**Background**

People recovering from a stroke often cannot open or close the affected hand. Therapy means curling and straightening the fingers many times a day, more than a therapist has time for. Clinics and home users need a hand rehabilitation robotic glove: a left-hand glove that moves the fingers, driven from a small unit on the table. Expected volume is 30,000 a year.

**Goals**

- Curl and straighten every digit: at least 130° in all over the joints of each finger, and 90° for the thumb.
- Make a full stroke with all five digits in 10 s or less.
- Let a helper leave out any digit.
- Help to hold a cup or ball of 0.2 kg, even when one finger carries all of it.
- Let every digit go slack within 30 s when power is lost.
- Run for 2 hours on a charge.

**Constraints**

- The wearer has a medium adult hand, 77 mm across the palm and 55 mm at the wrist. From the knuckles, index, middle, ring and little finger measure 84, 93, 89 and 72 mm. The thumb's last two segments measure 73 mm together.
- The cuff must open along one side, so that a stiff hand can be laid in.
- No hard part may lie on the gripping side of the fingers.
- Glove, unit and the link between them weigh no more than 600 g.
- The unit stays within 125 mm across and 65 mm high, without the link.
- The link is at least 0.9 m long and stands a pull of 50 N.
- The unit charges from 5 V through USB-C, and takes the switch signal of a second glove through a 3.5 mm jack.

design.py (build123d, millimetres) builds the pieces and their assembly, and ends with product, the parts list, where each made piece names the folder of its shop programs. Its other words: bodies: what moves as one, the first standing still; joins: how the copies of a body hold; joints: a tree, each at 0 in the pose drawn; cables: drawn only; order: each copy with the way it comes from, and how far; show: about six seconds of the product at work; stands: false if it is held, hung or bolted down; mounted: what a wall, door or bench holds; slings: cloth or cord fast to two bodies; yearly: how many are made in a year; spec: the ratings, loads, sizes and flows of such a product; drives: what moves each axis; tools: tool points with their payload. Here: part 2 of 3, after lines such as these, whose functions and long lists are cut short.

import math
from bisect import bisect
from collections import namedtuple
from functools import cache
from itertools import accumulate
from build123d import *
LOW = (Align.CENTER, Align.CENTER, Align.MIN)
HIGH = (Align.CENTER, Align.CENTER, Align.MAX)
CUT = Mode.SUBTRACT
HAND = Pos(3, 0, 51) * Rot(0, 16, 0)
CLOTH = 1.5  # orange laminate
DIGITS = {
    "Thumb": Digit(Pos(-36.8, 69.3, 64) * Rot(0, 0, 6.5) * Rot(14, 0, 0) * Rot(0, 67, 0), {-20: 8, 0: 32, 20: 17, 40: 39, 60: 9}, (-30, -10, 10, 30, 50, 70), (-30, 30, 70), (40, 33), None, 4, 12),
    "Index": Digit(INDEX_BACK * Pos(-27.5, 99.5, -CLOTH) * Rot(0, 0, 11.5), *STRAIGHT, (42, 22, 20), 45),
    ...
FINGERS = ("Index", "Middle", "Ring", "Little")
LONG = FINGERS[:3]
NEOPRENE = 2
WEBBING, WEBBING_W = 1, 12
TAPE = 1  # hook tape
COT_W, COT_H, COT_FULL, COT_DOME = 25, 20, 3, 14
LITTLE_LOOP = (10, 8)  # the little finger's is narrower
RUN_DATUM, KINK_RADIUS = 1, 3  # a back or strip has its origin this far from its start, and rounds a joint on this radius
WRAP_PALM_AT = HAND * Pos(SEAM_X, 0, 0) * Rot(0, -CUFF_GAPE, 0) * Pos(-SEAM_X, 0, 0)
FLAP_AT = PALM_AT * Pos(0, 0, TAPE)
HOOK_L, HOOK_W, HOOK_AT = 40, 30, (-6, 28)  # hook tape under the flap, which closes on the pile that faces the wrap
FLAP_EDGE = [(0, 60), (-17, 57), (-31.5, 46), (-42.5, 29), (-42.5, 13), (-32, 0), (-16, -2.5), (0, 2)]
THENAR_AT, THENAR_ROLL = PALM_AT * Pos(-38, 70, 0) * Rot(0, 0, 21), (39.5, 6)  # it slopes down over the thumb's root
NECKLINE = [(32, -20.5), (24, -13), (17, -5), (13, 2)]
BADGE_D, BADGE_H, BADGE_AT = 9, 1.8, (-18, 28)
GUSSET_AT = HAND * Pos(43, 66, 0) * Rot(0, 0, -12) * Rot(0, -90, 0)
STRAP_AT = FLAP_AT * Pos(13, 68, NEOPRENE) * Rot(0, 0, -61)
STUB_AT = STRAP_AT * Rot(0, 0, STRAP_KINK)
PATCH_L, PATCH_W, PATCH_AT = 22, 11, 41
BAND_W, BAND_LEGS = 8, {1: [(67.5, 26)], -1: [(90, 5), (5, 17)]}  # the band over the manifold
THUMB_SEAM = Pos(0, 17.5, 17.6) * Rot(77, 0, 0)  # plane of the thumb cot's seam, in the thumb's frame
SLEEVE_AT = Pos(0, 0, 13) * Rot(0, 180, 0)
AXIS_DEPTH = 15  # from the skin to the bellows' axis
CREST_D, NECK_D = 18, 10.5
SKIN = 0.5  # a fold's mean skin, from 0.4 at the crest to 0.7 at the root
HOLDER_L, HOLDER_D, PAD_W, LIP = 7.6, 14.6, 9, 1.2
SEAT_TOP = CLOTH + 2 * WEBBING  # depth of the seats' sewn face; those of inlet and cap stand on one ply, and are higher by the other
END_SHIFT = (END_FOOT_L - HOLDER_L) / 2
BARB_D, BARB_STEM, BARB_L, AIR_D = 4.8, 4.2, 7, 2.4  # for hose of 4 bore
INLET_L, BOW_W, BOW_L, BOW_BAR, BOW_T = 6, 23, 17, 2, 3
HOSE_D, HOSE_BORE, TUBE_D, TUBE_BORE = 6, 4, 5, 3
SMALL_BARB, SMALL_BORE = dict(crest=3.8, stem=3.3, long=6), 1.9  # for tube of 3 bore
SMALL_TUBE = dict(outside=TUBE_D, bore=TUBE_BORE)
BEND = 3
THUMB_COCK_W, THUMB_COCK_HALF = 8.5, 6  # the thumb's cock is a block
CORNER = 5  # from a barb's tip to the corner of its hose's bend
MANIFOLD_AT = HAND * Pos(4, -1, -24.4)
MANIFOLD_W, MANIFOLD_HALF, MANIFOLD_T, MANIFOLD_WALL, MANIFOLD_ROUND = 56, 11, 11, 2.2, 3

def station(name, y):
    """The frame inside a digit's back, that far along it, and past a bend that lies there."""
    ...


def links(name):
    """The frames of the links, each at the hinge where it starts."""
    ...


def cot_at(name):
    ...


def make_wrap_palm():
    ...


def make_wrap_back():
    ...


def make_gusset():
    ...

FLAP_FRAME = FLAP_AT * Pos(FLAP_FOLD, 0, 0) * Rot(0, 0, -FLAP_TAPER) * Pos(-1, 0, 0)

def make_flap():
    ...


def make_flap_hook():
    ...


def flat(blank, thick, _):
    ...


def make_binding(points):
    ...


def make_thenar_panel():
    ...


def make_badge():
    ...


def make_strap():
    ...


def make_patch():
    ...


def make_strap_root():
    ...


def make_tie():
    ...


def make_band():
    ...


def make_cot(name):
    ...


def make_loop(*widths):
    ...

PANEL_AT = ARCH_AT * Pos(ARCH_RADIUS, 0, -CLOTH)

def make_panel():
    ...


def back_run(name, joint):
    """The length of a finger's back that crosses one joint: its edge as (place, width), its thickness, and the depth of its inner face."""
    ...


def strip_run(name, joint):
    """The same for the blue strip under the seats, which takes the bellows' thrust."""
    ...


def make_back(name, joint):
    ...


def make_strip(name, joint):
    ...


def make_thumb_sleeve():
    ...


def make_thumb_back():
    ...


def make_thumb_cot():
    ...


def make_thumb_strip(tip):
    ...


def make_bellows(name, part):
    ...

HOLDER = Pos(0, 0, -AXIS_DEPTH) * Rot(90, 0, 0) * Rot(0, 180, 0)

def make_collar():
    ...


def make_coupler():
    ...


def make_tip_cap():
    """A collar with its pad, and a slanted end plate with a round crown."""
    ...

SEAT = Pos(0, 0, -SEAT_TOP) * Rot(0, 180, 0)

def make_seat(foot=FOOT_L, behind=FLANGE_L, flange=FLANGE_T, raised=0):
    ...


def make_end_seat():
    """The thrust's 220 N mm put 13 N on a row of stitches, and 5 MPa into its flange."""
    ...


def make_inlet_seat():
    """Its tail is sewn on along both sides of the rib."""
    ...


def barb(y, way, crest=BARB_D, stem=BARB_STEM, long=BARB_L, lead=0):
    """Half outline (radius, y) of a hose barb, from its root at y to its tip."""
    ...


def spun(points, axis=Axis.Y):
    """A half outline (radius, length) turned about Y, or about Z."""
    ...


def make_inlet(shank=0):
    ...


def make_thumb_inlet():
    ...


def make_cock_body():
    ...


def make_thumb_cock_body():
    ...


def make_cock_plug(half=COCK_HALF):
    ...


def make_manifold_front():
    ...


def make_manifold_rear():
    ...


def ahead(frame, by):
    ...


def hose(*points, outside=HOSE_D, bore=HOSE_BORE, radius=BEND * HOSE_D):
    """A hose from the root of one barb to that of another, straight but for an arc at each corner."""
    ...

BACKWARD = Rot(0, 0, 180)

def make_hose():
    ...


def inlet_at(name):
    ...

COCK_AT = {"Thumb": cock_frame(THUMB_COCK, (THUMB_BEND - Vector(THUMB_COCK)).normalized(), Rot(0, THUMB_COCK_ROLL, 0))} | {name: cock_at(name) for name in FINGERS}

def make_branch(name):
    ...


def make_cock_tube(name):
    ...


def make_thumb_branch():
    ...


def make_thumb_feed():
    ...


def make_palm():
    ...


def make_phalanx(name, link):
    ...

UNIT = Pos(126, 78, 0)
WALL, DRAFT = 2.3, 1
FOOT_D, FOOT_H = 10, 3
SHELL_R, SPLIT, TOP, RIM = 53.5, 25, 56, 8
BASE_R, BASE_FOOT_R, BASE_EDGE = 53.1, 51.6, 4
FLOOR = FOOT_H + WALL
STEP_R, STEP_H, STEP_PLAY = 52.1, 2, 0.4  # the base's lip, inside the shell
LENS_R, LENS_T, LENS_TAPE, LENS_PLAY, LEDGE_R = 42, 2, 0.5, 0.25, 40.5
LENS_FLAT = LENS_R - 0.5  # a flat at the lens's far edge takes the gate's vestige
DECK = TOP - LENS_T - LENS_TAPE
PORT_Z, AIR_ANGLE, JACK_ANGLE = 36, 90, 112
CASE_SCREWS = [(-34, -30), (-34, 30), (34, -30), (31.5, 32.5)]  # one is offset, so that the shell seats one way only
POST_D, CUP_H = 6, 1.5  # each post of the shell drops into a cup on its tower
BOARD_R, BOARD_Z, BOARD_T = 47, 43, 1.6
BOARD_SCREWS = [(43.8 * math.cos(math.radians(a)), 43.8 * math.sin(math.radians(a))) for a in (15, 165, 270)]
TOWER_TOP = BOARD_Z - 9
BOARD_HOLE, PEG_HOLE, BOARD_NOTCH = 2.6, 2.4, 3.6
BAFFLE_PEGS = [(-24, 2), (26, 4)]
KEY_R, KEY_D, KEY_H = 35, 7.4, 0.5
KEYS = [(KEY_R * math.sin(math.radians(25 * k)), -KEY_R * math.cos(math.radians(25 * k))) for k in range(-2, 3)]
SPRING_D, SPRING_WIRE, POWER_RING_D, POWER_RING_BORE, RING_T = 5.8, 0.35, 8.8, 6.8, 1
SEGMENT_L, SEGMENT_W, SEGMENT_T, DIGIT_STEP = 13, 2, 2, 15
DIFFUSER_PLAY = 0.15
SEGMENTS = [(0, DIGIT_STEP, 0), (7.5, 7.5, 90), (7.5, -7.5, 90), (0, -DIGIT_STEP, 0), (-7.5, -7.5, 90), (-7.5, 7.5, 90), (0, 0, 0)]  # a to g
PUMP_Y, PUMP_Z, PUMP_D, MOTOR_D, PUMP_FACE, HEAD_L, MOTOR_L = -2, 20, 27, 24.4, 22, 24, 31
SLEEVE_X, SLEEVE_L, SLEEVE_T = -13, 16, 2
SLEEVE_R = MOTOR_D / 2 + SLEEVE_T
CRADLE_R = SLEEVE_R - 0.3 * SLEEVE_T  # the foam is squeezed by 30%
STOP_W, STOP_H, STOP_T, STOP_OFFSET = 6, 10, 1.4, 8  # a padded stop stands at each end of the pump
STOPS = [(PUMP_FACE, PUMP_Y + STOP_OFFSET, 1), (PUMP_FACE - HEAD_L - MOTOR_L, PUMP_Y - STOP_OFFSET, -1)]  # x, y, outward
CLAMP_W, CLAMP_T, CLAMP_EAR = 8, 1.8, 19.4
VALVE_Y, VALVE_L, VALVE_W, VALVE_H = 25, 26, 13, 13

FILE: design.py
VALVE_Z = (PUMP_Z - VALVE_H / 2, PUMP_Z + VALVE_H / 2)  # B takes the pump's inlet, A its outlet
RELIEF_D, RELIEF_L = 5, 5
BLEED_D, BLEED_L, BLEED_HOLE, BLEED_BOSS_D, BLEED_OUT = 3, 4, 0.15, 5.6, 7.5  # an orifice in a boss of the tee, always open to the room
RELIEF_BARB = [(RELIEF_D / 2 - 0.2, 1.7), (RELIEF_D / 2 + 0.03, 1.8), (RELIEF_D / 2 - 0.2, 3.2)]  # the barb is 5.06 across and sinks into the tee's plain bore
JACK_TAGS, JACK_IN, JACK_OUT = (3.6, -5.4), WALL + 0.2, 0.2  # its shoulder and its nut bear on the curved wall
TEE_X, TEE_D, TEE_BORE, TEE_FOOT = -23, 7.4, 4.4, 6.5
CELL_X, CELL_Y, CELL_T, CELL_W, CELL_L, CELL_BOARD = -28, -27.5, 12, 34, 52, 4
USB_Y, USB_Z, USB_W, USB_FRONT = 35, 18.2, 30, 50.4  # socket board
USB_SCREWS, USB_PADS_X, USB_PADS_Y = [(-11.5, 42), (11.5, 42)], (2.4, 6.6), 37.5
USB_SOCKET_W, USB_SOCKET_L, USB_SOCKET_H = 8.94, 7.3, 3.2
CHARGER_AT, CHARGER_W, CHARGER_H = (28, -6), 3, 0.9  # under the main board
FEET_R = 42.5
FEET = [(FEET_R * math.cos(math.radians(a)), FEET_R * math.sin(math.radians(a))) for a in (0, 90, 180, 270)]
AIR_THREAD, AIR_FLATS, AIR_PLAY, JACK_HOLE = 10, 9, 0.3, 6.2  # the socket has two flats, in a hole of the same shape
PORT_FLAT, PORT_SINK, PORT_WALL, PORT_PAD = 14.4, 0.5, 2.4, 16  # flat seats for the socket's flange and its nut
AIR_PITCH, AIR_NUT_D, AIR_NUT_T, AIR_RUN_OUT = 0.75, 12, 2, 1.5  # thin panel nut M10 x 0.75; the thread runs out short of the flange
AIR_FLANGE_D, AIR_FLANGE_T = PORT_FLAT - 0.4, 0.8  # the nut draws the wall against this flange
AIR_BORE, AIR_DEPTH, GLAND = 6.4, 8.5, (4, 1.5)  # O-ring 4 x 1.5
SPIGOT_D, SPIGOT_BORE, SPIGOT_L, PIN_D, PIN_Y, TWIST, DETENT = 12, 7.2, 6, 2, 2.1, 60, 0.45  # the hose plug's bayonet
GRIP_D, GRIP_END_D, GRIP_L, GRIP_RIB, GRIP_RIB_W = 8.4, 6.6, 12, 0.9, 1.4  # the plug's tapered grip
OUTLET_Z, OUTLET_SWING = 37.5, 40  # the outlet tube loops over the pump, with slack to lift the lid
HEADERS = {  # lead sockets under the main board: x, y, angle
    "cell": (36, -16, 90), "pump": (-41, -13, 90), "valve A": (14, 12, 0), "valve B": (-13, 13, 0), "charge": (20, 37, -28), "mirror": (-26.5, 33, 39)}
# ends: a socket's length beyond its outer pins; mated: its height with the plug in; lead: the diameter of the wire in its crimps
Series = namedtuple("Series", "pitch ends wide high mated lead")
JST_PH = Series(2, 3.9, 4.5, 6, 8, 1.2)
JST_XH = Series(2.5, 4.9, 5.75, 7, 9.8, 1.2)
JST_ZH = Series(1.5, 3, 3.5, 4.5, 5.6, 1)
HEADER_SERIES = dict.fromkeys(HEADERS, JST_PH) | {"charge": JST_XH, "mirror": JST_ZH}  # only leads of the same pin-out share a plug
HEADER_FLOOR, LEAD_PLUG_GRIP = 1.5, 0.04
PILOT, CASE_PILOT = 1.7, 2.3  # for 2.2 and 2.9 screws


def port(angle):
    """A frame on the shell's outside, y outward."""
    return Rot(0, 0, angle - 90) * Pos(0, SHELL_R - 0.4, PORT_Z)


AIR_PORT = port(AIR_ANGLE) * Pos(0, -PORT_SINK, 0)


def air_hole(long):
    """The shell's hole for the air socket, along Y."""
    with BuildPart() as hole:
        with BuildSketch(Plane.XZ):
            Circle((AIR_THREAD + AIR_PLAY) / 2)
            Rectangle(AIR_FLATS + AIR_PLAY, 2 * AIR_THREAD, mode=Mode.INTERSECT)
        extrude(amount=long, both=True)
    return hole.part


def post(x, y, z0, z1, d, mode=Mode.ADD):
    """A boss or a cored hole that is d across at z1 and widens toward z0 by its draft."""
    with Locations((x, y, min(z0, z1))):
        wide = d / 2 + abs(z1 - z0) * 0.0095
        Cone(*((wide, d / 2) if z0 < z1 else (d / 2, wide)), abs(z1 - z0), align=LOW, mode=mode)


def rib(x, y, long, wide, z0, z1, mode=Mode.ADD):
    """A drafted rib, long x wide at z1, that stands on z0."""
    grow = abs(z1 - z0) * 0.019
    add(Solid.make_loft([Wire.make_rect(long + g, wide + g, Plane((x, y, z))) for z, g in ((z0, grow), (z1, 0))], ruled=True), mode=mode)


def shell_body(inset):
    lean = math.tan(math.radians(DRAFT)) * (TOP - SPLIT)
    with BuildPart() as body:
        with Locations((0, 0, SPLIT)):
            Cone(SHELL_R - inset, SHELL_R - lean - inset, TOP - SPLIT - inset, align=LOW)
        fillet(body.edges().group_by(Axis.Z)[-1], RIM - inset)
    return body.part


def nut_pad():
    """A flat on the inside of the wall, square to the air socket where its nut bears, and drafted from there up to the rim."""
    rows = [(z, -PORT_WALL - 0.01 * max(z - PORT_PAD / 2, 0), PORT_PAD + 0.02 * z) for z in (-PORT_PAD / 2, PORT_PAD / 2, TOP - PORT_Z)]
    return AIR_PORT * Solid.make_loft([Wire.make_polygon([(-w / 2, y, z), (w / 2, y, z), (w / 2, 1, z), (-w / 2, 1, z)]) for z, y, w in rows], ruled=True) & shell_body(WALL / 2)


def make_shell(drilled=True):
    with BuildPart() as shell:
        add(shell_body(0))
        add(shell_body(WALL), mode=CUT)
        add(nut_pad())
        post(0, 0, TOP - 1, DECK - WALL, 2 * (LENS_R + LENS_PLAY + WALL))
        for x, y in CASE_SCREWS:
            post(x, y, TOP - 1.5, TOWER_TOP, POST_D)
            post(x, y, TOWER_TOP, DECK - WALL, CASE_PILOT - 0.2, CUT)
            with Locations((x, y, TOWER_TOP)):
                Cone(CASE_PILOT / 2 + 0.5, CASE_PILOT / 2 - 0.1, 0.8, align=LOW, mode=CUT)
        for x, y in BOARD_SCREWS:
            post(x, y, TOP - 1.5, BOARD_Z + BOARD_T, 4.6)
            post(x, y, BOARD_Z + BOARD_T, DECK - WALL, PILOT, CUT)
        with Locations((0, 0, DECK)):
            Cylinder(LENS_R + LENS_PLAY, 3, align=LOW, mode=CUT)
            Cylinder(LEDGE_R, 8, mode=CUT)
        with Locations((0, 0, SPLIT)):
            Cylinder(STEP_R + STEP_PLAY, STEP_H + 0.2, align=LOW, mode=CUT)
        with Locations(AIR_PORT):
            add(air_hole(PORT_WALL + 1), mode=CUT)
        with Locations(AIR_PORT * Rot(90, 0, 0)):
            Cylinder(PORT_FLAT / 2, 2, align=HIGH, mode=CUT)
        if drilled:
            with Locations(port(JACK_ANGLE) * Rot(90, 0, 0)):
                Cylinder(JACK_HOLE / 2, 6, mode=CUT)
    return shell.part


def base_body(inset):
    with BuildPart() as body:
        with Locations((0, 0, FOOT_H + inset)):
            Cone(BASE_FOOT_R - inset, BASE_R - inset, SPLIT - FOOT_H - inset, align=LOW)
        fillet(body.edges().group_by(Axis.Z)[0], BASE_EDGE - inset)
    return body.part


VENTS = [(x, -14) for x in (24, 28, 32, 36, 40)]  # the pump breathes here, and the buzzer sounds
USB_MOUTH = (12.9, 7.2)  # takes the 12.35 x 6.5 grip of a USB-C plug


def make_base():
    valve_x = PUMP_FACE - VALVE_L / 2
    with BuildPart() as base:
        add(base_body(0))
        with Locations((0, 0, SPLIT)):
            Cylinder(STEP_R, STEP_H, align=LOW)
            Cylinder(BASE_R - WALL, STEP_H, align=LOW, mode=CUT)
        add(base_body(WALL), mode=CUT)
        for x, y in CASE_SCREWS:
            post(x, y, FLOOR - 1, TOWER_TOP + CUP_H, 9.2)
            with Locations((x, y, TOWER_TOP)):
                Cone(POST_D / 2 + 0.15, POST_D / 2 + 0.6, CUP_H, align=LOW, mode=CUT)
            post(x, y, FOOT_H, TOWER_TOP - WALL, 6.2, CUT)
            post(x, y, TOWER_TOP - WALL, TOWER_TOP, 3.4, CUT)
        for x in (SLEEVE_X - 3, SLEEVE_X + 3):  # cradle
            rib(x, PUMP_Y, 1.1, 2 * CRADLE_R + 3, FLOOR, PUMP_Z - 4)
        with Locations((SLEEVE_X, PUMP_Y, PUMP_Z)):
            Cylinder(CRADLE_R, 10, rotation=(0, 90, 0), mode=CUT)
        for x, y, top in [*((SLEEVE_X, PUMP_Y + way * CLAMP_EAR, PUMP_Z) for way in (1, -1)), *((x, y, USB_Z) for x, y in USB_SCREWS)]:
            post(x, y, FLOOR, top, 4.4)
            post(x, y, top, FLOOR + 1, PILOT - 0.15, CUT)
        for x, y, way in STOPS:
            rib(x + way * (SLEEVE_T + STOP_T / 2), y, STOP_T, STOP_W, FLOOR, PUMP_Z + STOP_H / 2)
            rib(x + way * (SLEEVE_T + STOP_T + 2), y, 5, 1.2, FLOOR, PUMP_Z + 2)
        for way in (1, -1):  # the valves stand between ribs, on two bearers
            rib(valve_x, VALVE_Y + way * (VALVE_W / 2 + 0.9), 16, 1.2, FLOOR, PUMP_Z + 4)
            rib(valve_x + way * 6, VALVE_Y, 1.2, VALVE_W + 1, FLOOR, VALVE_Z[0] - VALVE_H / 2)
        rib(CELL_X + 26, CELL_Y + 1.8, 32, 1.6, FLOOR, PUMP_Z + 4)  # the cell is taped to this wall
        for x in (21, 31, 41):
            rib(CELL_X + x, CELL_Y + 5.2, 1.2, 6.4, FLOOR, PUMP_Z - 1)
        for x, y in USB_SCREWS:  # webs take the push of the charging plug
            rib(x, y - 4.3, 1.2, 6.4, FLOOR, USB_Z)
        with BuildSketch(Plane.XY.offset(FOOT_H)):
            with Locations(VENTS):
                SlotOverall(9, 1.6, rotation=90)
        extrude(amount=WALL, mode=CUT)
        rib(0, BASE_R - 1, USB_MOUTH[0], 5, SPLIT + STEP_H, SPLIT - USB_MOUTH[1], CUT)
    return base.part


def make_lens():
    """The face, with a low dome over each touch key."""
    with BuildPart(mode=Mode.PRIVATE) as dome:
        with BuildSketch(Plane.XZ):
            with BuildLine():
                Polyline((0, KEY_H), (0, 0), (KEY_D / 2, 0))
                TangentArc((0, KEY_H), (KEY_D / 2, 0), tangent=(1, 0))
            make_face()
        revolve(axis=Axis.Z)
    with BuildPart() as lens:
        with BuildSketch():
            Circle(LENS_R)
            with Locations((0, LENS_FLAT)):
                Rectangle(LENS_R, LENS_R, align=(Align.CENTER, Align.MIN), mode=CUT)
        extrude(amount=LENS_T, taper=2)
        with Locations([(x, y, LENS_T) for x, y in KEYS]):
            add(dome.part)
    return lens.part


def blank_lens_tape():
    with BuildSketch() as blank:
        Circle(LENS_R)
        Circle(LENS_R - 3, mode=CUT)
    return blank.sketch, LENS_TAPE, []


def make_lens_tape():
    return flat(*blank_lens_tape())


def segment_outline(grown=0.0):
    tip, half = SEGMENT_L / 2 + grown * math.sqrt(2), SEGMENT_W / 2 + grown
    with BuildSketch() as outline:
        Polygon((-tip, 0), (half - tip, -half), (tip - half, -half), (tip, 0), (tip - half, half), (half - tip, half), align=None)
    return outline.sketch


def make_segment():
    with BuildPart() as segment:
        extrude(segment_outline(), -SEGMENT_T, dir=(0, 0, 1))
    return segment.part


BAFFLE_R, BAFFLE_H, BAFFLE_T = LEDGE_R - 0.6, DECK - BOARD_Z - BOARD_T, 1.5
SPRING_L, SPRING_FREE = BAFFLE_H + LENS_TAPE, 11  # each touch spring presses on the lens with 0.2 N, which its tape bears for good


def make_baffle():
    """A black plate, its face at z = 0, with a well round each lamp."""
    with BuildPart() as baffle:
        Cylinder(BAFFLE_R, BAFFLE_T, align=HIGH)
        for x, y in KEYS:
            post(x, y, -1, -BAFFLE_H, KEY_D + 2.2)
        for x, y in BAFFLE_PEGS:
            post(x, y, -1, -BAFFLE_H, 3.4)
            post(x, y, -BAFFLE_H, -BAFFLE_H - BOARD_T, 2)
        rib(0, 0, DIGIT_STEP + 3.8, 2 * DIGIT_STEP + 3.8, -1, -BAFFLE_H)
        for y in (-DIGIT_STEP / 2, DIGIT_STEP / 2):
            rib(0, y, DIGIT_STEP - 4.4, DIGIT_STEP - 4.4, -BAFFLE_H, -BAFFLE_T, CUT)
        for x, y, angle in SEGMENTS:
            with Locations(Pos(x, y) * Rot(0, 0, angle)):
                add(extrude(segment_outline(DIFFUSER_PLAY), -SEGMENT_T, dir=(0, 0, 1), mode=Mode.PRIVATE), mode=CUT)
            rib(x, y, *((SEGMENT_L - 2.6, 1.4)[::-1 if angle else 1]), 0, -BAFFLE_H, CUT)
        for x, y in KEYS:
            post(x, y, 0, -BAFFLE_H, KEY_D - 0.2, CUT)
        with Locations(KEYS[2]):
            Cylinder(POWER_RING_D / 2 + DIFFUSER_PLAY, RING_T, align=HIGH, mode=CUT)
    return baffle.part


def make_spring():
    with BuildPart() as spring:
        Cylinder(SPRING_D / 2, SPRING_L, align=LOW)
        Cylinder(SPRING_D / 2 - SPRING_WIRE, SPRING_L, align=LOW, mode=CUT)
    return spring.part


def make_power_ring():
    with BuildPart() as ring:
        Cylinder(POWER_RING_D / 2, RING_T, align=HIGH)
        Cylinder(POWER_RING_BORE / 2, RING_T, align=HIGH, mode=CUT)
    return ring.part


def make_main_board():
    with BuildPart() as board:
        with BuildSketch():
            Circle(BOARD_R)
            with Locations(CASE_SCREWS):
                Circle(BOARD_NOTCH, mode=CUT)
            with Locations(BOARD_SCREWS):
                Circle(BOARD_HOLE / 2, mode=CUT)
            with Locations(BAFFLE_PEGS):
                Circle(PEG_HOLE / 2, mode=CUT)
        extrude(amount=BOARD_T)
    return board.part


USB_SIDE = [(USB_W / 2, USB_Y), (USB_W / 2, 46.5), (7, 49.2), (5.8, USB_FRONT)]
USB_OUTLINE = [*USB_SIDE, *((-x, y) for x, y in USB_SIDE[::-1])]


def make_socket_board():
    with BuildPart() as board:
        with BuildSketch():
            Polygon(*USB_OUTLINE, align=None)
            with Locations(USB_SCREWS):
                Circle(BOARD_HOLE / 2, mode=CUT)
        extrude(amount=BOARD_T)
    return board.part


def make_usb_socket():
    """Along Y, its mouth at y = 0 and its sole at z = 0."""
    with BuildPart() as socket:
        with BuildSketch(Plane.XZ):
            with Locations((0, USB_SOCKET_H / 2)):
                RectangleRounded(USB_SOCKET_W, USB_SOCKET_H, 1.2)
        extrude(amount=USB_SOCKET_L)
        with BuildSketch(Plane.XZ):
            with Locations((0, USB_SOCKET_H / 2)):
                RectangleRounded(USB_SOCKET_W - 0.6, USB_SOCKET_H - 0.6, 0.9)
        extrude(amount=USB_SOCKET_L - 1, mode=CUT)
        with Locations((0, -0.8, USB_SOCKET_H / 2)):  # tongue
            Box(6.7, USB_SOCKET_L - 1.3, 0.7, align=(Align.CENTER, Align.MAX, Align.CENTER))
    return socket.part


def make_charger():
    with BuildPart() as charger:
        Box(CHARGER_W, CHARGER_W, CHARGER_H, align=HIGH)
    return charger.part


def header_size(series, pins):
    """Length and width of a board socket, and of its mouth."""
    long = (pins - 1) * series.pitch + series.ends
    return long, series.wide, long - 1, series.wide - 1.1


def make_header(series, pins):
    long, wide, mouth_l, mouth_w = header_size(series, pins)
    with BuildPart() as header:
        Box(long, wide, series.high, align=HIGH)
        with Locations((0, 0, -HEADER_FLOOR)):
            Box(mouth_l, mouth_w, series.high, align=HIGH, mode=CUT)
            with Locations((0, wide / 2, 0)):
                Box(1.6, 2, series.high, align=HIGH, mode=CUT)  # key
    return header.part


def make_lead_plug(series, pins):
    long, wide, mouth_l, mouth_w = header_size(series, pins)
    with BuildPart() as plug:
        with Locations((0, 0, -HEADER_FLOOR)):
            Box(mouth_l + LEAD_PLUG_GRIP, mouth_w + LEAD_PLUG_GRIP, series.mated - HEADER_FLOOR, align=HIGH)
            with Locations((0, mouth_w / 2, 0)):
                Box(1.5, 1, series.mated - HEADER_FLOOR, align=HIGH)
        with Locations((0, 0, -series.mated)):
            Box(long - 0.1, wide - 0.1, 1, align=LOW)
    return plug.part


# ---------------------------------------------------------------- pump unit: air
def make_pump():
    """Along Y, the ports' face at y = 0."""
    tail = -HEAD_L - MOTOR_L
    with BuildPart() as pump:
        add(spun([(3.2, tail - 2), (3.2, tail), (MOTOR_D / 2 - 0.6, tail), (MOTOR_D / 2, tail + 0.6), (MOTOR_D / 2, -HEAD_L), (PUMP_D / 2, -HEAD_L), (PUMP_D / 2, -13), (PUMP_D / 2 - 0.4, -12.5), (PUMP_D / 2, -12), (PUMP_D / 2, -1), (PUMP_D / 2 - 1, 0)]))
        with Locations([(0, tail - 1.5, z) for z in (-8, 8)]):
            Box(2, 3, 0.5)  # solder tags
        with Locations([(0, 0, z - PUMP_Z) for z in VALVE_Z]):
            add(spun(barb(0, 1, **SMALL_BARB)))
            Cylinder(SMALL_BORE / 2, 14, rotation=(90, 0, 0), mode=CUT)
    return pump.part


def make_sleeve():
    with BuildPart() as sleeve:
        Cylinder(SLEEVE_R, SLEEVE_L)
        Cylinder(MOTOR_D / 2, SLEEVE_L, mode=CUT)
    return sleeve.part


def blank_pump_pad():
    with BuildSketch() as blank:
        RectangleRounded(18, 12, 1)
    return blank.sketch, SLEEVE_T, []


def make_pump_pad():
    return flat(*blank_pump_pad())


def blank_stop_pad():
    with BuildSketch() as blank:
        RectangleRounded(STOP_H, STOP_W, 1)
    return blank.sketch, SLEEVE_T, []


def make_stop_pad():
    return flat(*blank_stop_pad())


def make_clamp():
    with BuildPart() as clamp:
        with BuildSketch(Plane.YZ):
            Circle(CRADLE_R + CLAMP_T)
            split(bisect_by=Plane.XY)
        extrude(amount=CLAMP_W, both=True)
        with BuildSketch():
            SlotOverall(2 * CLAMP_EAR + 6.4, CLAMP_W - 0.6, rotation=90)
        extrude(amount=CLAMP_T)
        rib(0, 0, CLAMP_W - 0.6, 60, 0, CRADLE_R + 4, Mode.INTERSECT)
        Cylinder(CRADLE_R, 2 * CLAMP_W, rotation=(0, 90, 0), mode=CUT)
        with Locations([(0, way * CLAMP_EAR) for way in (1, -1)]):
            Cylinder(BOARD_HOLE / 2, 2 * CLAMP_T + 1, mode=CUT)
    return clamp.part


def make_valve():
    """Along Y: the common port at y = 0, the glove's port at the far end, the room's in the side."""
    with BuildPart() as valve:
        with Locations((0, -VALVE_L / 2)):
            Box(VALVE_W, VALVE_L, VALVE_H)
        chamfer(valve.edges().filter_by(Axis.Y), 0.8)
        with Locations([(way * VALVE_W / 2, -15) for way in (1, -1)]):
            Box(1, 12, VALVE_H - 4, mode=CUT)  # the coil, inside its yoke
        add(spun([*barb(-VALVE_L, -1, **SMALL_BARB)[::-1], *barb(0, 1, **SMALL_BARB)]))
        Cylinder(SMALL_BORE / 2, 4 * VALVE_L, rotation=(90, 0, 0), mode=CUT)
        with Locations((-VALVE_W / 2, -2.5)):
            Cylinder(1, 6, rotation=(0, 90, 0), mode=CUT)
    return valve.part


TEE_TOP = OUTLET_Z + 3.6
TEE_PORTS = [*(Pos(0, 0, z) for z in VALVE_Z), Pos(0, 0, OUTLET_Z) * Rot(0, 0, -90)]


def tee_bore():
    return spun([(RELIEF_D / 2 + 0.3, TEE_FOOT - 0.1), (RELIEF_D / 2, TEE_FOOT + 0.4), (RELIEF_D / 2 - 0.04, TEE_FOOT + RELIEF_L), (TEE_BORE / 2, TEE_FOOT + RELIEF_L), (TEE_BORE / 2 - 0.3, TEE_TOP - 1.5)], Axis.Z)


def tee_port():
    return spun([(SMALL_BORE / 2 - 0.1, 0), (SMALL_BORE / 2 + 0.02, TEE_D / 2 + SMALL_BARB["long"] + 0.1)])


BLEED_AT = Pos(-BLEED_OUT, 0, PUMP_Z) * Rot(0, 90, 0)  # the mouth of its boss, z inward


def bleed_bore():
    return BLEED_AT * spun([(BLEED_D / 2 + 0.3, -0.1), (BLEED_D / 2, 0.4), (BLEED_D / 2 - 0.04, BLEED_L), (SMALL_BORE / 2, BLEED_L), (SMALL_BORE / 2 - 0.05, BLEED_OUT)], Axis.Z)


def make_tee():
    """Joins both valves to the outlet; the relief valve closes its foot, and the bleed sits in its side."""
    with BuildPart() as tee:
        add(spun([(TEE_D / 2, TEE_FOOT), (TEE_D / 2, TEE_TOP - 0.8), (TEE_D / 2 - 0.8, TEE_TOP)], Axis.Z))
        with Locations(TEE_PORTS):
            add(spun([(SMALL_BARB["stem"] / 2, 0), *barb(TEE_D / 2, 1, **SMALL_BARB)]))
            add(tee_port(), mode=CUT)
        with Locations(BLEED_AT):
            Cone(BLEED_BOSS_D / 2, BLEED_BOSS_D / 2 + 0.15, BLEED_OUT, align=LOW)
        add(bleed_bore(), mode=CUT)
        add(tee_bore(), mode=CUT)
    return tee.part


def make_relief_valve():
    with BuildPart() as valve:
        add(spun([(RELIEF_D / 2, 0), (RELIEF_D / 2, 1.2), *RELIEF_BARB, (RELIEF_D / 2, 3.6), (RELIEF_D / 2, RELIEF_L - 0.3), (RELIEF_D / 2 - 0.3, RELIEF_L)], Axis.Z))
        for z in (0, RELIEF_L):
            with Locations((0, 0, z)):
                Cylinder(1, 3, mode=CUT)
    return valve.part


def make_bleed():
    """Along Z from its outer face; its barb sinks into the tee's plain bore."""
    r = BLEED_D / 2
    with BuildPart() as bleed:
        add(spun([(r, 0), (r, 1), (r - 0.2, 1.3), (r + 0.03, 1.4), (r - 0.2, 2.6), (r, 2.9), (r, BLEED_L - 0.3), (r - 0.3, BLEED_L)], Axis.Z))
        with Locations((0, 0, 0), (0, 0, BLEED_L)):
            Cylinder(0.75, BLEED_L - 0.5, mode=CUT)
        Cylinder(BLEED_HOLE / 2, BLEED_L, align=LOW, mode=CUT)
    return bleed.part


def air_socket_bore():
    floor = 1.5 - AIR_DEPTH
    return [(0.7, -AIR_DEPTH - SMALL_BARB["long"] - 0.1), (0.78, floor), (AIR_BORE / 2 - 0.04, floor), (AIR_BORE / 2 + 0.04, -0.4), (SPIGOT_BORE / 2, 0.8), (SPIGOT_BORE / 2 + 0.05, SPIGOT_L + 0.1)]


def make_air_socket():
    """Each pin of the plug goes in by one side of an L-shaped window, and is turned past a detent behind its lip."""
    swing, body = SPIGOT_D / 2 * math.sin(math.radians(TWIST / 2)) + PIN_D / 2, AIR_THREAD / 2
    lip, floor = PIN_Y + PIN_D / 2, PIN_Y - PIN_D / 2 - 0.3
    with BuildPart() as socket:
        add(spun([*barb(-AIR_DEPTH, -1, 4.1, 3.7, SMALL_BARB["long"])[::-1], (body - 0.7, -AIR_DEPTH), (body, 0.7 - AIR_DEPTH), (body, 0),
                  (AIR_FLANGE_D / 2, 0), (AIR_FLANGE_D / 2, AIR_FLANGE_T), (SPIGOT_D / 2, AIR_FLANGE_T), (SPIGOT_D / 2, SPIGOT_L - 0.4), (SPIGOT_D / 2 - 0.4, SPIGOT_L)]))
        with Locations([(way * (AIR_FLATS / 2 + 1), 0) for way in (1, -1)]):
            Box(2, 2 * AIR_DEPTH, AIR_THREAD, align=(Align.CENTER, Align.MAX, Align.CENTER), mode=CUT)
        add(spun(air_socket_bore()), mode=CUT)
        with BuildSketch(Plane.XY, Plane.XY.rotated((0, 180, 0))):
            Polygon((-swing - 0.3, floor), (swing - 0.1, floor), (swing - 0.1, lip), (1.3, lip), (0.5, lip - DETENT), (0.1, lip - DETENT), (-0.6, lip + 0.3), (-0.6, SPIGOT_L + 1), (-swing - 0.3, SPIGOT_L + 1), align=None)
        extrude(amount=SPIGOT_D, mode=CUT)
    return socket.part


def make_air_nut():
    with BuildPart() as nut:
        with BuildSketch():
            RegularPolygon(AIR_NUT_D / 2, 6, major_radius=False)
            Circle(AIR_THREAD / 2, mode=CUT)
        extrude(amount=AIR_NUT_T)
    return nut.part


PLUG_NOSE, GLAND_Y, GRIP_Y = 6.5, -3.2, SPIGOT_L + 0.3
PLUG_END = GRIP_Y + GRIP_L
PLUG_AT = UNIT * AIR_PORT * Rot(0, TWIST / 2, 0)


def hose_plug_bore():
    return [(AIR_D / 2 + 0.05, -PLUG_NOSE - 0.1), (AIR_D / 2 - 0.15, PLUG_END / 2), (AIR_D / 2 + 0.05, PLUG_END + BARB_L + 0.1)]


def make_hose_plug():
    nose, groove, shank = AIR_BORE / 2 - 0.17, GLAND[0] / 2, SPIGOT_BORE / 2 - 0.15
    with BuildPart() as plug:
        add(spun([(nose - 0.4, -PLUG_NOSE), (nose, 0.6 - PLUG_NOSE), (nose, GLAND_Y - 1), (groove, GLAND_Y - 1), (groove, GLAND_Y + 1), (nose, GLAND_Y + 1), (nose, 0.4), (shank, 1.3), (shank, GRIP_Y),
                  (GRIP_D / 2, GRIP_Y), (GRIP_END_D / 2, PLUG_END), *barb(PLUG_END, 1)]))
        with BuildSketch(Plane.XY, Plane.XY.rotated((0, 90, 0))):
            side = [(GRIP_D / 2 + GRIP_RIB, GRIP_Y), (GRIP_END_D / 2 + GRIP_RIB, PLUG_END - 2), (GRIP_END_D / 2, PLUG_END - 0.5)]
            Polygon(*side, *((-x, y) for x, y in side[::-1]), align=None)
        extrude(amount=GRIP_RIB_W / 2, both=True)
        with Locations((0, PIN_Y)):
            Cylinder(PIN_D / 2, SPIGOT_D - 0.4)
        add(spun(hose_plug_bore()), mode=CUT)
    return plug.part


def make_o_ring():
    with BuildPart() as ring:
        Torus(sum(GLAND) / 2, GLAND[1] / 2)
    return ring.part


EAST = Rot(0, 0, -90)


def make_pump_tube():
    half = (VALVE_Y - PUMP_Y) / 2
    out = SMALL_BARB["long"] + half
    return hose((0, 0), (0, out), (-2 * half, out), (-2 * half, 0), **SMALL_TUBE, radius=half)


def make_valve_tube():
    return hose((0, 0), (0, PUMP_FACE - VALVE_L - TEE_X - TEE_D / 2), **SMALL_TUBE)


def make_outlet_tube():
    radius, swing, stem = BEND * TUBE_D, math.radians(OUTLET_SWING), VALVE_Y - TEE_D / 2
    first = Vector(TEE_X, stem - SMALL_BARB["long"] - radius * math.tan(swing / 2), OUTLET_Z)
    second = first + Vector(-math.sin(swing), -math.cos(swing)) * 2 * radius * math.tan(swing / 2)
    second += Vector(-math.sin(swing), -math.cos(swing)) * max(0, (second.X + 2 * radius) / math.sin(swing) + 0.1)
    turn, end = second.Y - radius * (1 + math.tan(swing / 2)), AIR_PORT * Pos(0, -AIR_DEPTH, 0)
    return hose((TEE_X, stem, OUTLET_Z), first, second, (second.X, turn, OUTLET_Z), (0, turn, OUTLET_Z), (0, VALVE_Y - TUBE_D, OUTLET_Z), ahead(end, -SMALL_BARB["long"] - CORNER), end.position, **SMALL_TUBE, radius=radius)


# ---------------------------------------------------------------- pump unit: cell, jack, screws, feet
def make_cell():
    with BuildPart() as cell:
        Box(CELL_L - CELL_BOARD, CELL_T, CELL_W, align=(Align.MIN, Align.MAX, Align.CENTER))
        fillet(cell.edges().filter_by(Axis.X), 0.3 * CELL_T)
        with Locations((CELL_L - CELL_BOARD, -1, 0)):
            Box(CELL_BOARD, CELL_T - 2, CELL_W - 1.5, align=(Align.MIN, Align.MAX, Align.CENTER))  # protection board under tape
    return cell.part


def blank_cell_tape():
    with BuildSketch() as blank:
        RectangleRounded(30, 16, 1)
    return blank.sketch, 1, []


def make_cell_tape():
    return flat(*blank_cell_tape())


def make_jack():
    """3.5 mm panel jack along Z, its shoulder at z = 0."""
    with BuildPart() as jack:
        with Locations((0, -0.75)):
            Box(9, 10.5, 10, align=HIGH)
        chamfer(jack.edges().filter_by(Axis.Z), 0.5)
        Cylinder(3, 4.5, align=LOW)
        with Locations([(0, y, -10) for y in JACK_TAGS]):
            Box(1.2, 0.3, 3.5, align=HIGH)
        with Locations((0, 0, 4.5)):
            Cylinder(1.8, 14, align=HIGH, mode=CUT)
    return jack.part


def make_jack_nut():
    with BuildPart() as nut:
        with BuildSketch():
            RegularPolygon(4, 6, major_radius=False)
            Circle(3, mode=CUT)
        extrude(amount=1.8)
    return nut.part


def make_screw(d, long, head):
    """Thread-forming pan-head screw with a cross recess."""
    high = 0.83 * d
    with BuildPart() as screw:
        add(spun([(0.1 * d, -long), (d / 2, 0.8 * d - long), (d / 2, 0), (head / 2, 0), (head / 2, 0.55 * high), (head / 3, high)], Axis.Z))
        with Locations([Pos(0, 0, high) * Rot(0, 0, a) for a in (0, 90)]):
            Box(0.55 * head, 0.2 * d, high, mode=CUT)
    return screw.part


def make_foot():
    with BuildPart() as foot:
        Cone(FOOT_D / 2 - 0.8, FOOT_D / 2, FOOT_H, align=HIGH)
    return foot.part


# ---------------------------------------------------------------- places that the assembly and the cables share
PUMP_AT = UNIT * Pos(PUMP_FACE, PUMP_Y, PUMP_Z) * EAST
CLAMP_AT = UNIT * Pos(SLEEVE_X, PUMP_Y, PUMP_Z)
JACK_AT = UNIT * port(JACK_ANGLE) * Pos(0, -JACK_IN, 0) * Rot(-90, 0, 0) * Rot(0, 0, 90)
HEADER_AT = {name: UNIT * Pos(x, y, BOARD_Z) * Rot(0, 0, angle) for name, (x, y, angle) in HEADERS.items()}
SWITCHED_LOADS = ("pump", "valve A", "valve B")
TIE_AT = inlet_at("Thumb") * Pos(BOW_BAR - BOW_W / 2, HOLDER_L / 2 - INLET_L - BOW_L / 2 + 2, 0) * Rot(0, 90, 0)
OPEN_COCKS = ("Thumb", "Little")
FLIP = Rot(180, 0, 0)
LINK_NAMES = ("root", "middle", "tip")
COLLARS = [(name, y) for name, d in DIGITS.items() for y in d.holders if y not in d.ends]
COUPLERS = [(name, y) for name, d in DIGITS.items() for y in d.ends[1:-1]]
SEATS = sorted(COLLARS + COUPLERS)
SHORT_BELLOWS = [*((name, 0) for name in LONG), *((name, 2) for name in FINGERS)]
TEE_AT = UNIT * Pos(TEE_X, VALVE_Y, 0) * EAST
STRAP_ROOT_AT = STUB_AT * Pos(-13.5, -6, CLOTH) * Rot(0, 0, -90)


def on_axis(name, y):
    return station(name, y) * Pos(0, 0, -AXIS_DEPTH)


def bellows_at(name, part):
    return on_axis(name, DIGITS[name].ends[part])


def run_at(run, name, joint):
    """The place of a length of back or strip."""
    edge, thick, depth = run(name, joint)
    return station(name, edge[0][0] + RUN_DATUM) * Pos(0, 0, -depth - thick) * Rot(0, 0, 90)


def thumb_strip_at(tip):
    return station("Thumb", DIGITS["Thumb"].holders[1 + tip]) * Pos(0, 0, WEBBING * tip - SEAT_TOP) * Rot(0, 0, 90)


if __name__ == "__main__":
    seat, end_seat, inlet_seat = make_seat(), make_end_seat(), make_inlet_seat()
    collar, coupler, tip_cap, inlet = make_collar(), make_coupler(), make_tip_cap(), make_inlet()
    short_bellows, long_bellows, little_bellows = make_bellows("Middle", 0), make_bellows("Middle", 1), make_bellows("Little", 0)
    root_back, middle_back, loop, patch = make_back("Middle", 0), make_back("Middle", 1), make_loop(), make_patch()
    root_strip, middle_strip, tip_strip = (make_strip("Middle", joint) for joint in range(3))
    cock_body, cock_plug, stop_pad = make_cock_body(), make_cock_plug(), make_stop_pad()
    segment, spring, header, lead_plug, foot = make_segment(), make_spring(), make_header(JST_PH, 2), make_lead_plug(JST_PH, 2), make_foot()
    valve, pump_tube, valve_tube = make_valve(), make_pump_tube(), make_valve_tube()
    small_screw, case_screw = make_screw(2.2, 6.5, 4.2), make_screw(2.9, 9.5, 5.5)
    assembly = Compound(children=[
        UNIT * make_base(),  # Base-1
        UNIT * make_shell(),  # Shell-1
        UNIT * Pos(0, 0, DECK + LENS_TAPE) * make_lens(),  # Lens-1
        UNIT * Pos(0, 0, DECK) * make_lens_tape(),  # Lens tape-1
        UNIT * Pos(0, 0, DECK) * make_baffle(),  # Light baffle-1
        *[UNIT * Pos(x, y, DECK) * Rot(0, 0, angle) * segment for x, y, angle in SEGMENTS],  # Segment diffuser
        UNIT * Pos(*KEYS[2], DECK) * make_power_ring(),  # Power ring diffuser-1
        UNIT * Pos(0, 0, BOARD_Z) * make_main_board(),  # Main board-1
        *[UNIT * Pos(x, y, BOARD_Z + BOARD_T) * spring for x, y in KEYS],  # Touch spring
        HEADER_AT["cell"] * make_header(JST_PH, 3),  # Cell socket-1
        HEADER_AT["cell"] * make_lead_plug(JST_PH, 3),  # Cell plug-1

        *[HEADER_AT[name] * header for name in SWITCHED_LOADS],  # Lead socket
        *[HEADER_AT[name] * lead_plug for name in SWITCHED_LOADS],  # Lead plug
        HEADER_AT["charge"] * make_header(JST_XH, 2),  # Charge lead socket-1
        HEADER_AT["charge"] * make_lead_plug(JST_XH, 2),  # Charge lead plug-1
        HEADER_AT["mirror"] * make_header(JST_ZH, 2),  # Mirror lead socket-1
        HEADER_AT["mirror"] * make_lead_plug(JST_ZH, 2),  # Mirror lead plug-1
        UNIT * Pos(0, 0, USB_Z) * make_socket_board(),  # Socket board-1
        UNIT * Pos(0, USB_FRONT, USB_Z + BOARD_T) * make_usb_socket(),  # USB socket-1
        UNIT * Pos(*CHARGER_AT, BOARD_Z) * make_charger(),  # Charger-1
        UNIT * Pos(CELL_X, CELL_Y, FLOOR + 0.5 + CELL_W / 2) * make_cell(),  # Cell-1
        UNIT * Pos(CELL_X + 26, CELL_Y, 16) * Rot(-90, 0, 0) * make_cell_tape(),  # Cell tape-1
        PUMP_AT * make_pump(),  # Pump-1
        CLAMP_AT * Rot(0, 90, 0) * make_sleeve(),  # Pump sleeve-1
        UNIT * Pos(PUMP_FACE - HEAD_L / 2, PUMP_Y, FLOOR) * make_pump_pad(),  # Pump pad-1
        CLAMP_AT * make_clamp(),  # Pump clamp-1
        *[UNIT * Pos(x, y, PUMP_Z) * Rot(0, 90 * outward, 0) * stop_pad for x, y, outward in STOPS],  # Stop pad
        UNIT * Pos(PUMP_FACE, VALVE_Y, VALVE_Z[0]) * EAST * valve,  # Venting valve-1
        UNIT * Pos(PUMP_FACE, VALVE_Y, VALVE_Z[1]) * EAST * valve,  # Solenoid valve-1
        *[UNIT * Pos(PUMP_FACE, PUMP_Y, z) * EAST * pump_tube for z in VALVE_Z],  # Pump tube
        *[UNIT * Pos(TEE_X + TEE_D / 2, VALVE_Y, z) * EAST * valve_tube for z in VALVE_Z],  # Valve tube
        TEE_AT * make_tee(),  # Tee-1
        TEE_AT * BLEED_AT * make_bleed(),  # Bleed-1
        UNIT * Pos(TEE_X, VALVE_Y, TEE_FOOT) * make_relief_valve(),  # Relief valve-1
        UNIT * make_outlet_tube(),  # Outlet tube-1
        UNIT * AIR_PORT * make_air_socket(),  # Air socket-1
        UNIT * AIR_PORT * Pos(0, -PORT_WALL, 0) * Rot(90, 0, 0) * make_air_nut(),  # Air socket nut-1
        JACK_AT * make_jack(),  # Mirror jack-1
        JACK_AT * Pos(0, 0, JACK_IN + JACK_OUT) * make_jack_nut(),  # Jack nut-1
        *[UNIT * Pos(x, y, BOARD_Z) * FLIP * small_screw for x, y in BOARD_SCREWS],  # Small screw
        *[UNIT * Pos(x, y, USB_Z + BOARD_T) * small_screw for x, y in USB_SCREWS],  # Small screw
        *[CLAMP_AT * Pos(0, way * CLAMP_EAR, CLAMP_T) * small_screw for way in (1, -1)],  # Small screw
        *[UNIT * Pos(x, y, TOWER_TOP - WALL) * FLIP * case_screw for x, y in CASE_SCREWS],  # Case screw
        *[UNIT * Pos(x, y, FOOT_H) * foot for x, y in FEET],  # Foot
        PLUG_AT * make_hose_plug(),  # Hose plug-1
        PLUG_AT * Pos(0, GLAND_Y, 0) * Rot(90, 0, 0) * make_o_ring(),  # O-ring-1
        Location() * make_hose(),  # Hose-1
        MANIFOLD_AT * Rot(-90, 0, 0) * make_manifold_front(),  # Manifold front-1
        MANIFOLD_AT * Rot(90, 0, 0) * make_manifold_rear(),  # Manifold rear-1
        MANIFOLD_AT * Pos(0, BAND_W / 2 + 1, -MANIFOLD_T / 2) * Rot(0, 180, 0) * make_band(),  # Manifold band-1
        Location() * make_cock_tube("Index"),  # Index cock tube-1
        Location() * make_cock_tube("Middle"),  # Middle cock tube-1
        Location() * make_cock_tube("Ring"),  # Ring cock tube-1
        Location() * make_cock_tube("Little"),  # Little cock tube-1
        Location() * make_thumb_feed(),  # Thumb feed tube-1
        COCK_AT["Thumb"] * make_thumb_cock_body(),  # Thumb cock body-1
        COCK_AT["Thumb"] * make_cock_plug(THUMB_COCK_HALF),  # Thumb cock plug-1
        *[COCK_AT[name] * cock_body for name in FINGERS],  # Cock body
        *[COCK_AT[name] * Rot(0, 0, 0 if name in OPEN_COCKS else 90) * cock_plug for name in FINGERS],  # Cock plug
        WRAP_PALM_AT * make_wrap_palm(),  # Wrap palm-1
        HAND * Rot(0, 180, 0) * make_wrap_back(),  # Wrap back-1
        PANEL_AT * make_panel(),  # Knuckle panel-1
        GUSSET_AT * make_gusset(),  # Side gusset-1
        THENAR_AT * make_thenar_panel(),  # Thenar panel-1
        THENAR_AT * Pos(0, 0, TAPE) * make_binding(NECKLINE),  # Neck binding-1
        FLAP_FRAME * make_flap(),  # Wrist flap-1
        FLAP_FRAME * Pos(0, 0, NEOPRENE) * make_binding(FLAP_EDGE),  # Flap binding-1
        FLAP_AT * Pos(*HOOK_AT, -TAPE) * make_flap_hook(),  # Flap hook tape-1
        FLAP_AT * Pos(*BADGE_AT, NEOPRENE) * make_badge(),  # Size badge-1
        STUB_AT * make_strap(),  # Thumb strap-1
        STRAP_AT * Pos(PATCH_AT, 0, CLOTH) * patch,  # Strap patch-1
        STRAP_AT * Pos(PATCH_AT + 5, 0, -TAPE) * patch,  # Hook patch-1
        STRAP_ROOT_AT * make_strap_root(),  # Strap root-1
        links("Thumb")[0] * SLEEVE_AT * make_thumb_sleeve(),  # Thumb sleeve-1
        DIGITS["Thumb"].knuckle * THUMB_SEAM * Rot(0, 180, 0) * make_thumb_back(),  # Thumb back-1
        DIGITS["Thumb"].knuckle * THUMB_SEAM * make_thumb_cot(),  # Thumb cot-1
        *[run_at(back_run, name, 0) * root_back for name in LONG],  # Root back
        *[run_at(back_run, name, 1) * middle_back for name in LONG],  # Middle back
        run_at(back_run, "Index", 2) * make_back("Index", 2),  # Index tip back-1
        run_at(back_run, "Middle", 2) * make_back("Middle", 2),  # Middle tip back-1
        run_at(back_run, "Ring", 2) * make_back("Ring", 2),  # Ring tip back-1
        run_at(back_run, "Little", 0) * make_back("Little", 0),  # Little root back-1
        run_at(back_run, "Little", 1) * make_back("Little", 1),  # Little middle back-1
        run_at(back_run, "Little", 2) * make_back("Little", 2),  # Little tip back-1
        cot_at("Index") * make_cot("Index"),  # Index cot-1
        cot_at("Middle") * make_cot("Middle"),  # Middle cot-1
        cot_at("Ring") * make_cot("Ring"),  # Ring cot-1
        cot_at("Little") * make_cot("Little"),  # Little cot-1
        *[cot_at(name) * Pos(0, 0, COT_H - CLOTH) * loop for name in LONG],  # Finger loop
        cot_at("Little") * Pos(0, 0, COT_H - CLOTH) * make_loop(*LITTLE_LOOP),  # Little loop-1
        thumb_strip_at(False) * make_thumb_strip(False),  # Thumb root strip-1
        thumb_strip_at(True) * make_thumb_strip(True),  # Thumb tip strip-1
        *[run_at(strip_run, name, 0) * root_strip for name in LONG],  # Root strip
        *[run_at(strip_run, name, 1) * middle_strip for name in LONG],  # Middle strip
        run_at(strip_run, "Little", 0) * make_strip("Little", 0),  # Little root strip-1
        run_at(strip_run, "Little", 1) * make_strip("Little", 1),  # Little middle strip-1
        *[run_at(strip_run, name, 2) * tip_strip for name in FINGERS],  # Tip strip
        *[station(name, y) * SEAT * seat for name, y in SEATS],  # Seat
        *[station(name, d.holders[-1]) * Pos(0, END_SHIFT, WEBBING) * SEAT * end_seat for name, d in DIGITS.items()],  # End seat
        *[station(name, DIGITS[name].holders[0]) * Pos(0, -END_SHIFT, WEBBING) * SEAT * inlet_seat for name in FINGERS],  # Inlet seat
        *[station(name, y) * HOLDER * collar for name, y in COLLARS],  # Collar
        *[station(name, y) * HOLDER * coupler for name, y in COUPLERS],  # Coupler
        *[station(name, d.holders[-1]) * HOLDER * tip_cap for name, d in DIGITS.items()],  # Tip cap
        bellows_at("Thumb", 0) * make_bellows("Thumb", 0),  # Thumb root bellows-1
        bellows_at("Thumb", 1) * make_bellows("Thumb", 1),  # Thumb tip bellows-1
        *[bellows_at(name, part) * short_bellows for name, part in SHORT_BELLOWS],  # Short bellows
        *[bellows_at(name, 1) * long_bellows for name in LONG],  # Long bellows
        bellows_at("Little", 0) * little_bellows,  # Little bellows-1
        bellows_at("Little", 2) * BACKWARD * little_bellows,  # Little bellows-2
        inlet_at("Thumb") * make_thumb_inlet(),  # Thumb inlet-1
        TIE_AT * make_tie(),  # Inlet tie-1
        *[inlet_at(name) * inlet for name in FINGERS],  # Inlet
        Location() * make_thumb_branch(),  # Thumb branch tube-1
        Location() * make_branch("Index"),  # Index branch tube-1
        Location() * make_branch("Middle"),  # Middle branch tube-1
        Location() * make_branch("Ring"),  # Ring branch tube-1
        Location() * make_branch("Little"),  # Little branch tube-1
        HAND * make_palm(),  # Wearer palm-1
        links("Thumb")[0] * make_phalanx("Thumb", 0),  # Wearer thumb root-1
        links("Thumb")[1] * make_phalanx("Thumb", 1),  # Wearer thumb tip-1
        links("Index")[0] * make_phalanx("Index", 0),  # Wearer index root-1
        links("Index")[1] * make_phalanx("Index", 1),  # Wearer index middle-1
        links("Index")[2] * make_phalanx("Index", 2),  # Wearer index tip-1
        links("Middle")[0] * make_phalanx("Middle", 0),  # Wearer middle root-1
        links("Middle")[1] * make_phalanx("Middle", 1),  # Wearer middle middle-1
        links("Middle")[2] * make_phalanx("Middle", 2),  # Wearer middle tip-1
        links("Ring")[0] * make_phalanx("Ring", 0),  # Wearer ring root-1
        links("Ring")[1] * make_phalanx("Ring", 1),  # Wearer ring middle-1
        links("Ring")[2] * make_phalanx("Ring", 2),  # Wearer ring tip-1
        links("Little")[0] * make_phalanx("Little", 0),  # Wearer little root-1
        links("Little")[1] * make_phalanx("Little", 1),  # Wearer little middle-1
        links("Little")[2] * make_phalanx("Little", 2),  # Wearer little tip-1
    ])


# ---------------------------------------------------------------- the product
def made(name, material, finish, **more):
    return {name: {"folder": name.lower().replace(" ", "_"), "material": material, "finish": finish, **more}}


def bought(name, what, finish, **more):
    return {name: {"bought": what, "finish": finish, **more}}


def copies(piece, count):
    return [f"{piece}-{k + 1}" for k in range(count)]


def point(at, x=0, y=0, z=0):
    return [round(v, 3) for v in (at * Pos(x, y, z)).position]


def way(at, x=0, y=0, z=0):
    return [round(v, 5) for v in ((at * Pos(x, y, z)).position - at.position).normalized()]


def put(what, at, towards, travel=30):
    return {"put": [what] if isinstance(what, str) else what, "from": way(at, *towards), "travel": travel}


ORANGE, BLACK, BLUE, BLACK_PLASTIC = "#f58a30 fabric", "#161618 fabric", "#1535e0 plastic", "black plastic"
UP, DOWN, AHEAD, BEHIND = (0, 0, 1), (0, 0, -1), (0, 1, 0), (0, -1, 0)
HOSE, TUBE = "PVC hose 6 x 4, cut to length", "silicone tube 5 x 3, cut to length"
COCK = "three-way plug cock for {} mm hose, vents its outlet when shut, quarter turn with stops, 2 bar"
JACK = "3.5 mm mono panel jack PJ-301M with its nut"
WEARER = dict(material="silicone", prop=True)  # the hand is the wearer's own and is not bought
SOLENOID = "miniature 3/2 solenoid valve, {}, 3.7 V 0.7 W"
PHALANGES = {name: [f"Wearer {name.lower()} {link}-1" for link in LINK_NAMES[::2 if name == "Thumb" else 1]] for name in DIGITS}

pieces = {}
for entry in [
    made("Base", "ABS", "#1c1c1e plastic"), made("Shell", "ABS", "#f58a30 plastic"), made("Lens", "acrylic", "#18181e clear"), made("Lens tape", "foam", "black foam"),
    made("Light baffle", "ABS", "#050508 plastic"), made("Segment diffuser", "PC", "#b4a8ff plastic"), made("Power ring diffuser", "PC", "#3c8cff plastic"),
    made("Main board", "FR4", "black"), made("Socket board", "FR4", "green"), made("Touch spring", "spring steel", "nickel"),
    bought("USB socket", "USB-C board socket, 16 contacts, top mount, 5 V 3 A", "nickel", grams=0.7),
    bought("Charger", "linear charger chip for one lithium cell, DFN-10 3 x 3, 4.2 V, set to 0.5 A, with thermistor input", BLACK_PLASTIC, grams=0.03),
    bought("Lead socket", "JST PH board socket, 2 pins, 2 A", "white plastic", grams=0.2), bought("Lead plug", "JST PH plug, 2 pins, keyed, 2 A", "white plastic", grams=0.1),
    bought("Cell socket", "JST PH board socket, 3 pins, 2 A", "white plastic", grams=0.3), bought("Cell plug", "JST PH plug, 3 pins, keyed, 2 A", "white plastic", grams=0.15),
    bought("Charge lead socket", "JST XH board socket B2B-XH-A, 2 pins, 3 A", "white plastic", grams=0.3), bought("Charge lead plug", "JST XH plug XHP-2, 2 pins, keyed, 3 A", "white plastic", grams=0.25),
    bought("Mirror lead socket", "JST ZH board socket B2B-ZR-3.4, 2 pins, 1 A", "white plastic", grams=0.1), bought("Mirror lead plug", "JST ZH plug ZHR-2, 2 pins, keyed, 1 A", "white plastic", grams=0.05),
    bought("Cell", "rechargeable lithium pouch cell 123450, 3.7 V, 2.5 Ah, with protection board and thermistor", "aluminium", grams=46), made("Cell tape", "foam", "grey foam"),
    bought("Pump", "diaphragm air pump with brushed 370 motor and suppression capacitor, 3.7 V 3 W, 2.5 l/min, +120 / -60 kPa", "steel", grams=70),
    *(made(name, "foam", "black foam") for name in ("Pump sleeve", "Pump pad", "Stop pad")), made("Pump clamp", "ABS", BLACK_PLASTIC),
    bought("Solenoid valve", SOLENOID.format("normally closed"), "zinc steel", grams=17.5), bought("Venting valve", SOLENOID.format("normally open"), "zinc steel", grams=17.5),
    bought("Relief valve", "barbed cartridge relief valve 5 mm, opens at 100 kPa, full flow at 110", "brass", grams=0.6),
    bought("Bleed", "barbed press-in orifice 3 mm, bore 0.15, with dust screen", "brass", grams=0.17),
    *(bought(name, TUBE, "#e6e6e0 rubber", material="silicone", tube=TUBE_D) for name in ("Pump tube", "Valve tube", "Outlet tube")),
    made("Tee", "PP", "white plastic"), made("Hose plug", "acetal (POM)", BLACK_PLASTIC),
    made("Air socket", "acetal (POM)", BLACK_PLASTIC, threads=[{"male": True, "d": AIR_THREAD, "pitch": AIR_PITCH, "from": [0, -AIR_DEPTH, 0], "to": [0, -AIR_RUN_OUT, 0]}]),
    bought("Air socket nut", "thin panel nut M10x0.75, hexagon 12, 2 thick, brass", "nickel", material="brass", grams=0.88, threads=[{"male": False, "d": AIR_THREAD, "pitch": AIR_PITCH, "from": [0, 0, 0], "to": [0, 0, AIR_NUT_T]}]),
    bought("O-ring", "ORING {}x{}".format(*GLAND), "black rubber", material="rubber NBR"),
    bought("Mirror jack", JACK, BLACK_PLASTIC, grams=1.2, threads=[{"male": True, "d": 6, "pitch": 0.5, "from": [0, 0, 0], "to": [0, 0, 4.5]}]),
    bought("Jack nut", JACK, "blackened steel", grams=0.4, threads=[{"male": False, "d": 6, "pitch": 0.5, "from": [0, 0, 0], "to": [0, 0, 1.8]}]),
    bought("Small screw", "TAPPING 2.2x6.5", "zinc steel"), bought("Case screw", "TAPPING 2.9x9.5", "zinc steel"), bought("Foot", "FOOT 10x3", "black rubber"),
    *(bought(name, HOSE, "#1c1c1e plastic", material="rubber", tube=HOSE_D) for name in ("Hose", "Thumb feed tube", "Thumb branch tube")),
    *(bought(f"{name} {piece} tube", TUBE, "#1c1c1e rubber", material="silicone", tube=TUBE_D) for name in FINGERS for piece in ("cock", "branch")),
    made("Manifold front", "ABS", BLACK_PLASTIC), made("Manifold rear", "ABS", BLACK_PLASTIC),
    bought("Cock body", COCK.format(TUBE_BORE), BLACK_PLASTIC, material="acetal (POM)", grams=0.8), bought("Cock plug", COCK.format(TUBE_BORE), "white plastic", material="acetal (POM)", grams=0.6),
    bought("Thumb cock body", COCK.format(HOSE_BORE), BLACK_PLASTIC, material="acetal (POM)", grams=1.1), bought("Thumb cock plug", COCK.format(HOSE_BORE), "white plastic", material="acetal (POM)", grams=0.7),
    *(made(name, "fabric", BLACK) for name in ("Wrap palm", "Wrap back", "Side gusset", "Thenar panel", "Neck binding", "Wrist flap", "Flap binding", "Flap hook tape", "Thumb sleeve", "Manifold band")),
    *(made(name, "fabric", ORANGE) for name in ("Thumb strap", "Strap patch", "Strap root", "Thumb back", "Thumb cot", "Finger loop", "Little loop", "Inlet tie")),
    made("Hook patch", "fabric", BLACK, folder="strap_patch"), made("Size badge", "ABS", "#18242c plastic"), made("Knuckle panel", "fabric", BLACK),
    *(made(name, "fabric", ORANGE) for name in ("Root back", "Middle back", "Little root back", "Little middle back", *(f"{name} {piece}" for name in FINGERS for piece in ("tip back", "cot")))),
    *(made(f"{name} strip", "fabric", BLUE) for name in ("Root", "Middle", "Tip", "Little root", "Little middle", "Thumb root", "Thumb tip")),  # coated webbing
    *(made(name, "PVC", BLUE) for name in ("Seat", "End seat", "Inlet seat")),
    *(made(name, "PVC", BLACK_PLASTIC) for name in ("Collar", "Coupler", "Tip cap", "Inlet", "Thumb inlet")),
    *(made(f"{name} bellows", "PVC", "#1a1a1c plastic", flexible=True) for name in ("Short", "Long", "Little", "Thumb root", "Thumb tip")),
    *(bought(copy[:-2], "the wearer's left hand", "#dcb68e plastic", **WEARER) for copy in ["Wearer palm-1", *sum(PHALANGES.values(), [])]),
]:
    pieces.update(entry)

STILL = "wrist and unit"  # only the hose joins the two
bodies = {STILL: ["Base-1"]}
SOCKETS = ["Cell socket-1", *copies("Lead socket", len(SWITCHED_LOADS)), "Charge lead socket-1", "Mirror lead socket-1"]
PLUGS = ["Cell plug-1", *copies("Lead plug", len(SWITCHED_LOADS)), "Charge lead plug-1", "Mirror lead plug-1"]
THRUST_AREA = math.pi / 12 * ((CREST_D - SKIN) ** 2 + (CREST_D - SKIN) * (NECK_D - SKIN) + (NECK_D - SKIN) ** 2)  # the mean section of a fold's cone
WORKING, FULL_FLOW = 0.1, 0.11  # MPa: the relief valve opens, and passes all that the pump gives
VALVES = ["Venting valve-1", "Solenoid valve-1"]
joints, drives, slings = [], [], []
cloth_steps, seat_steps, cot_steps, actuator_steps = {}, [], [], []
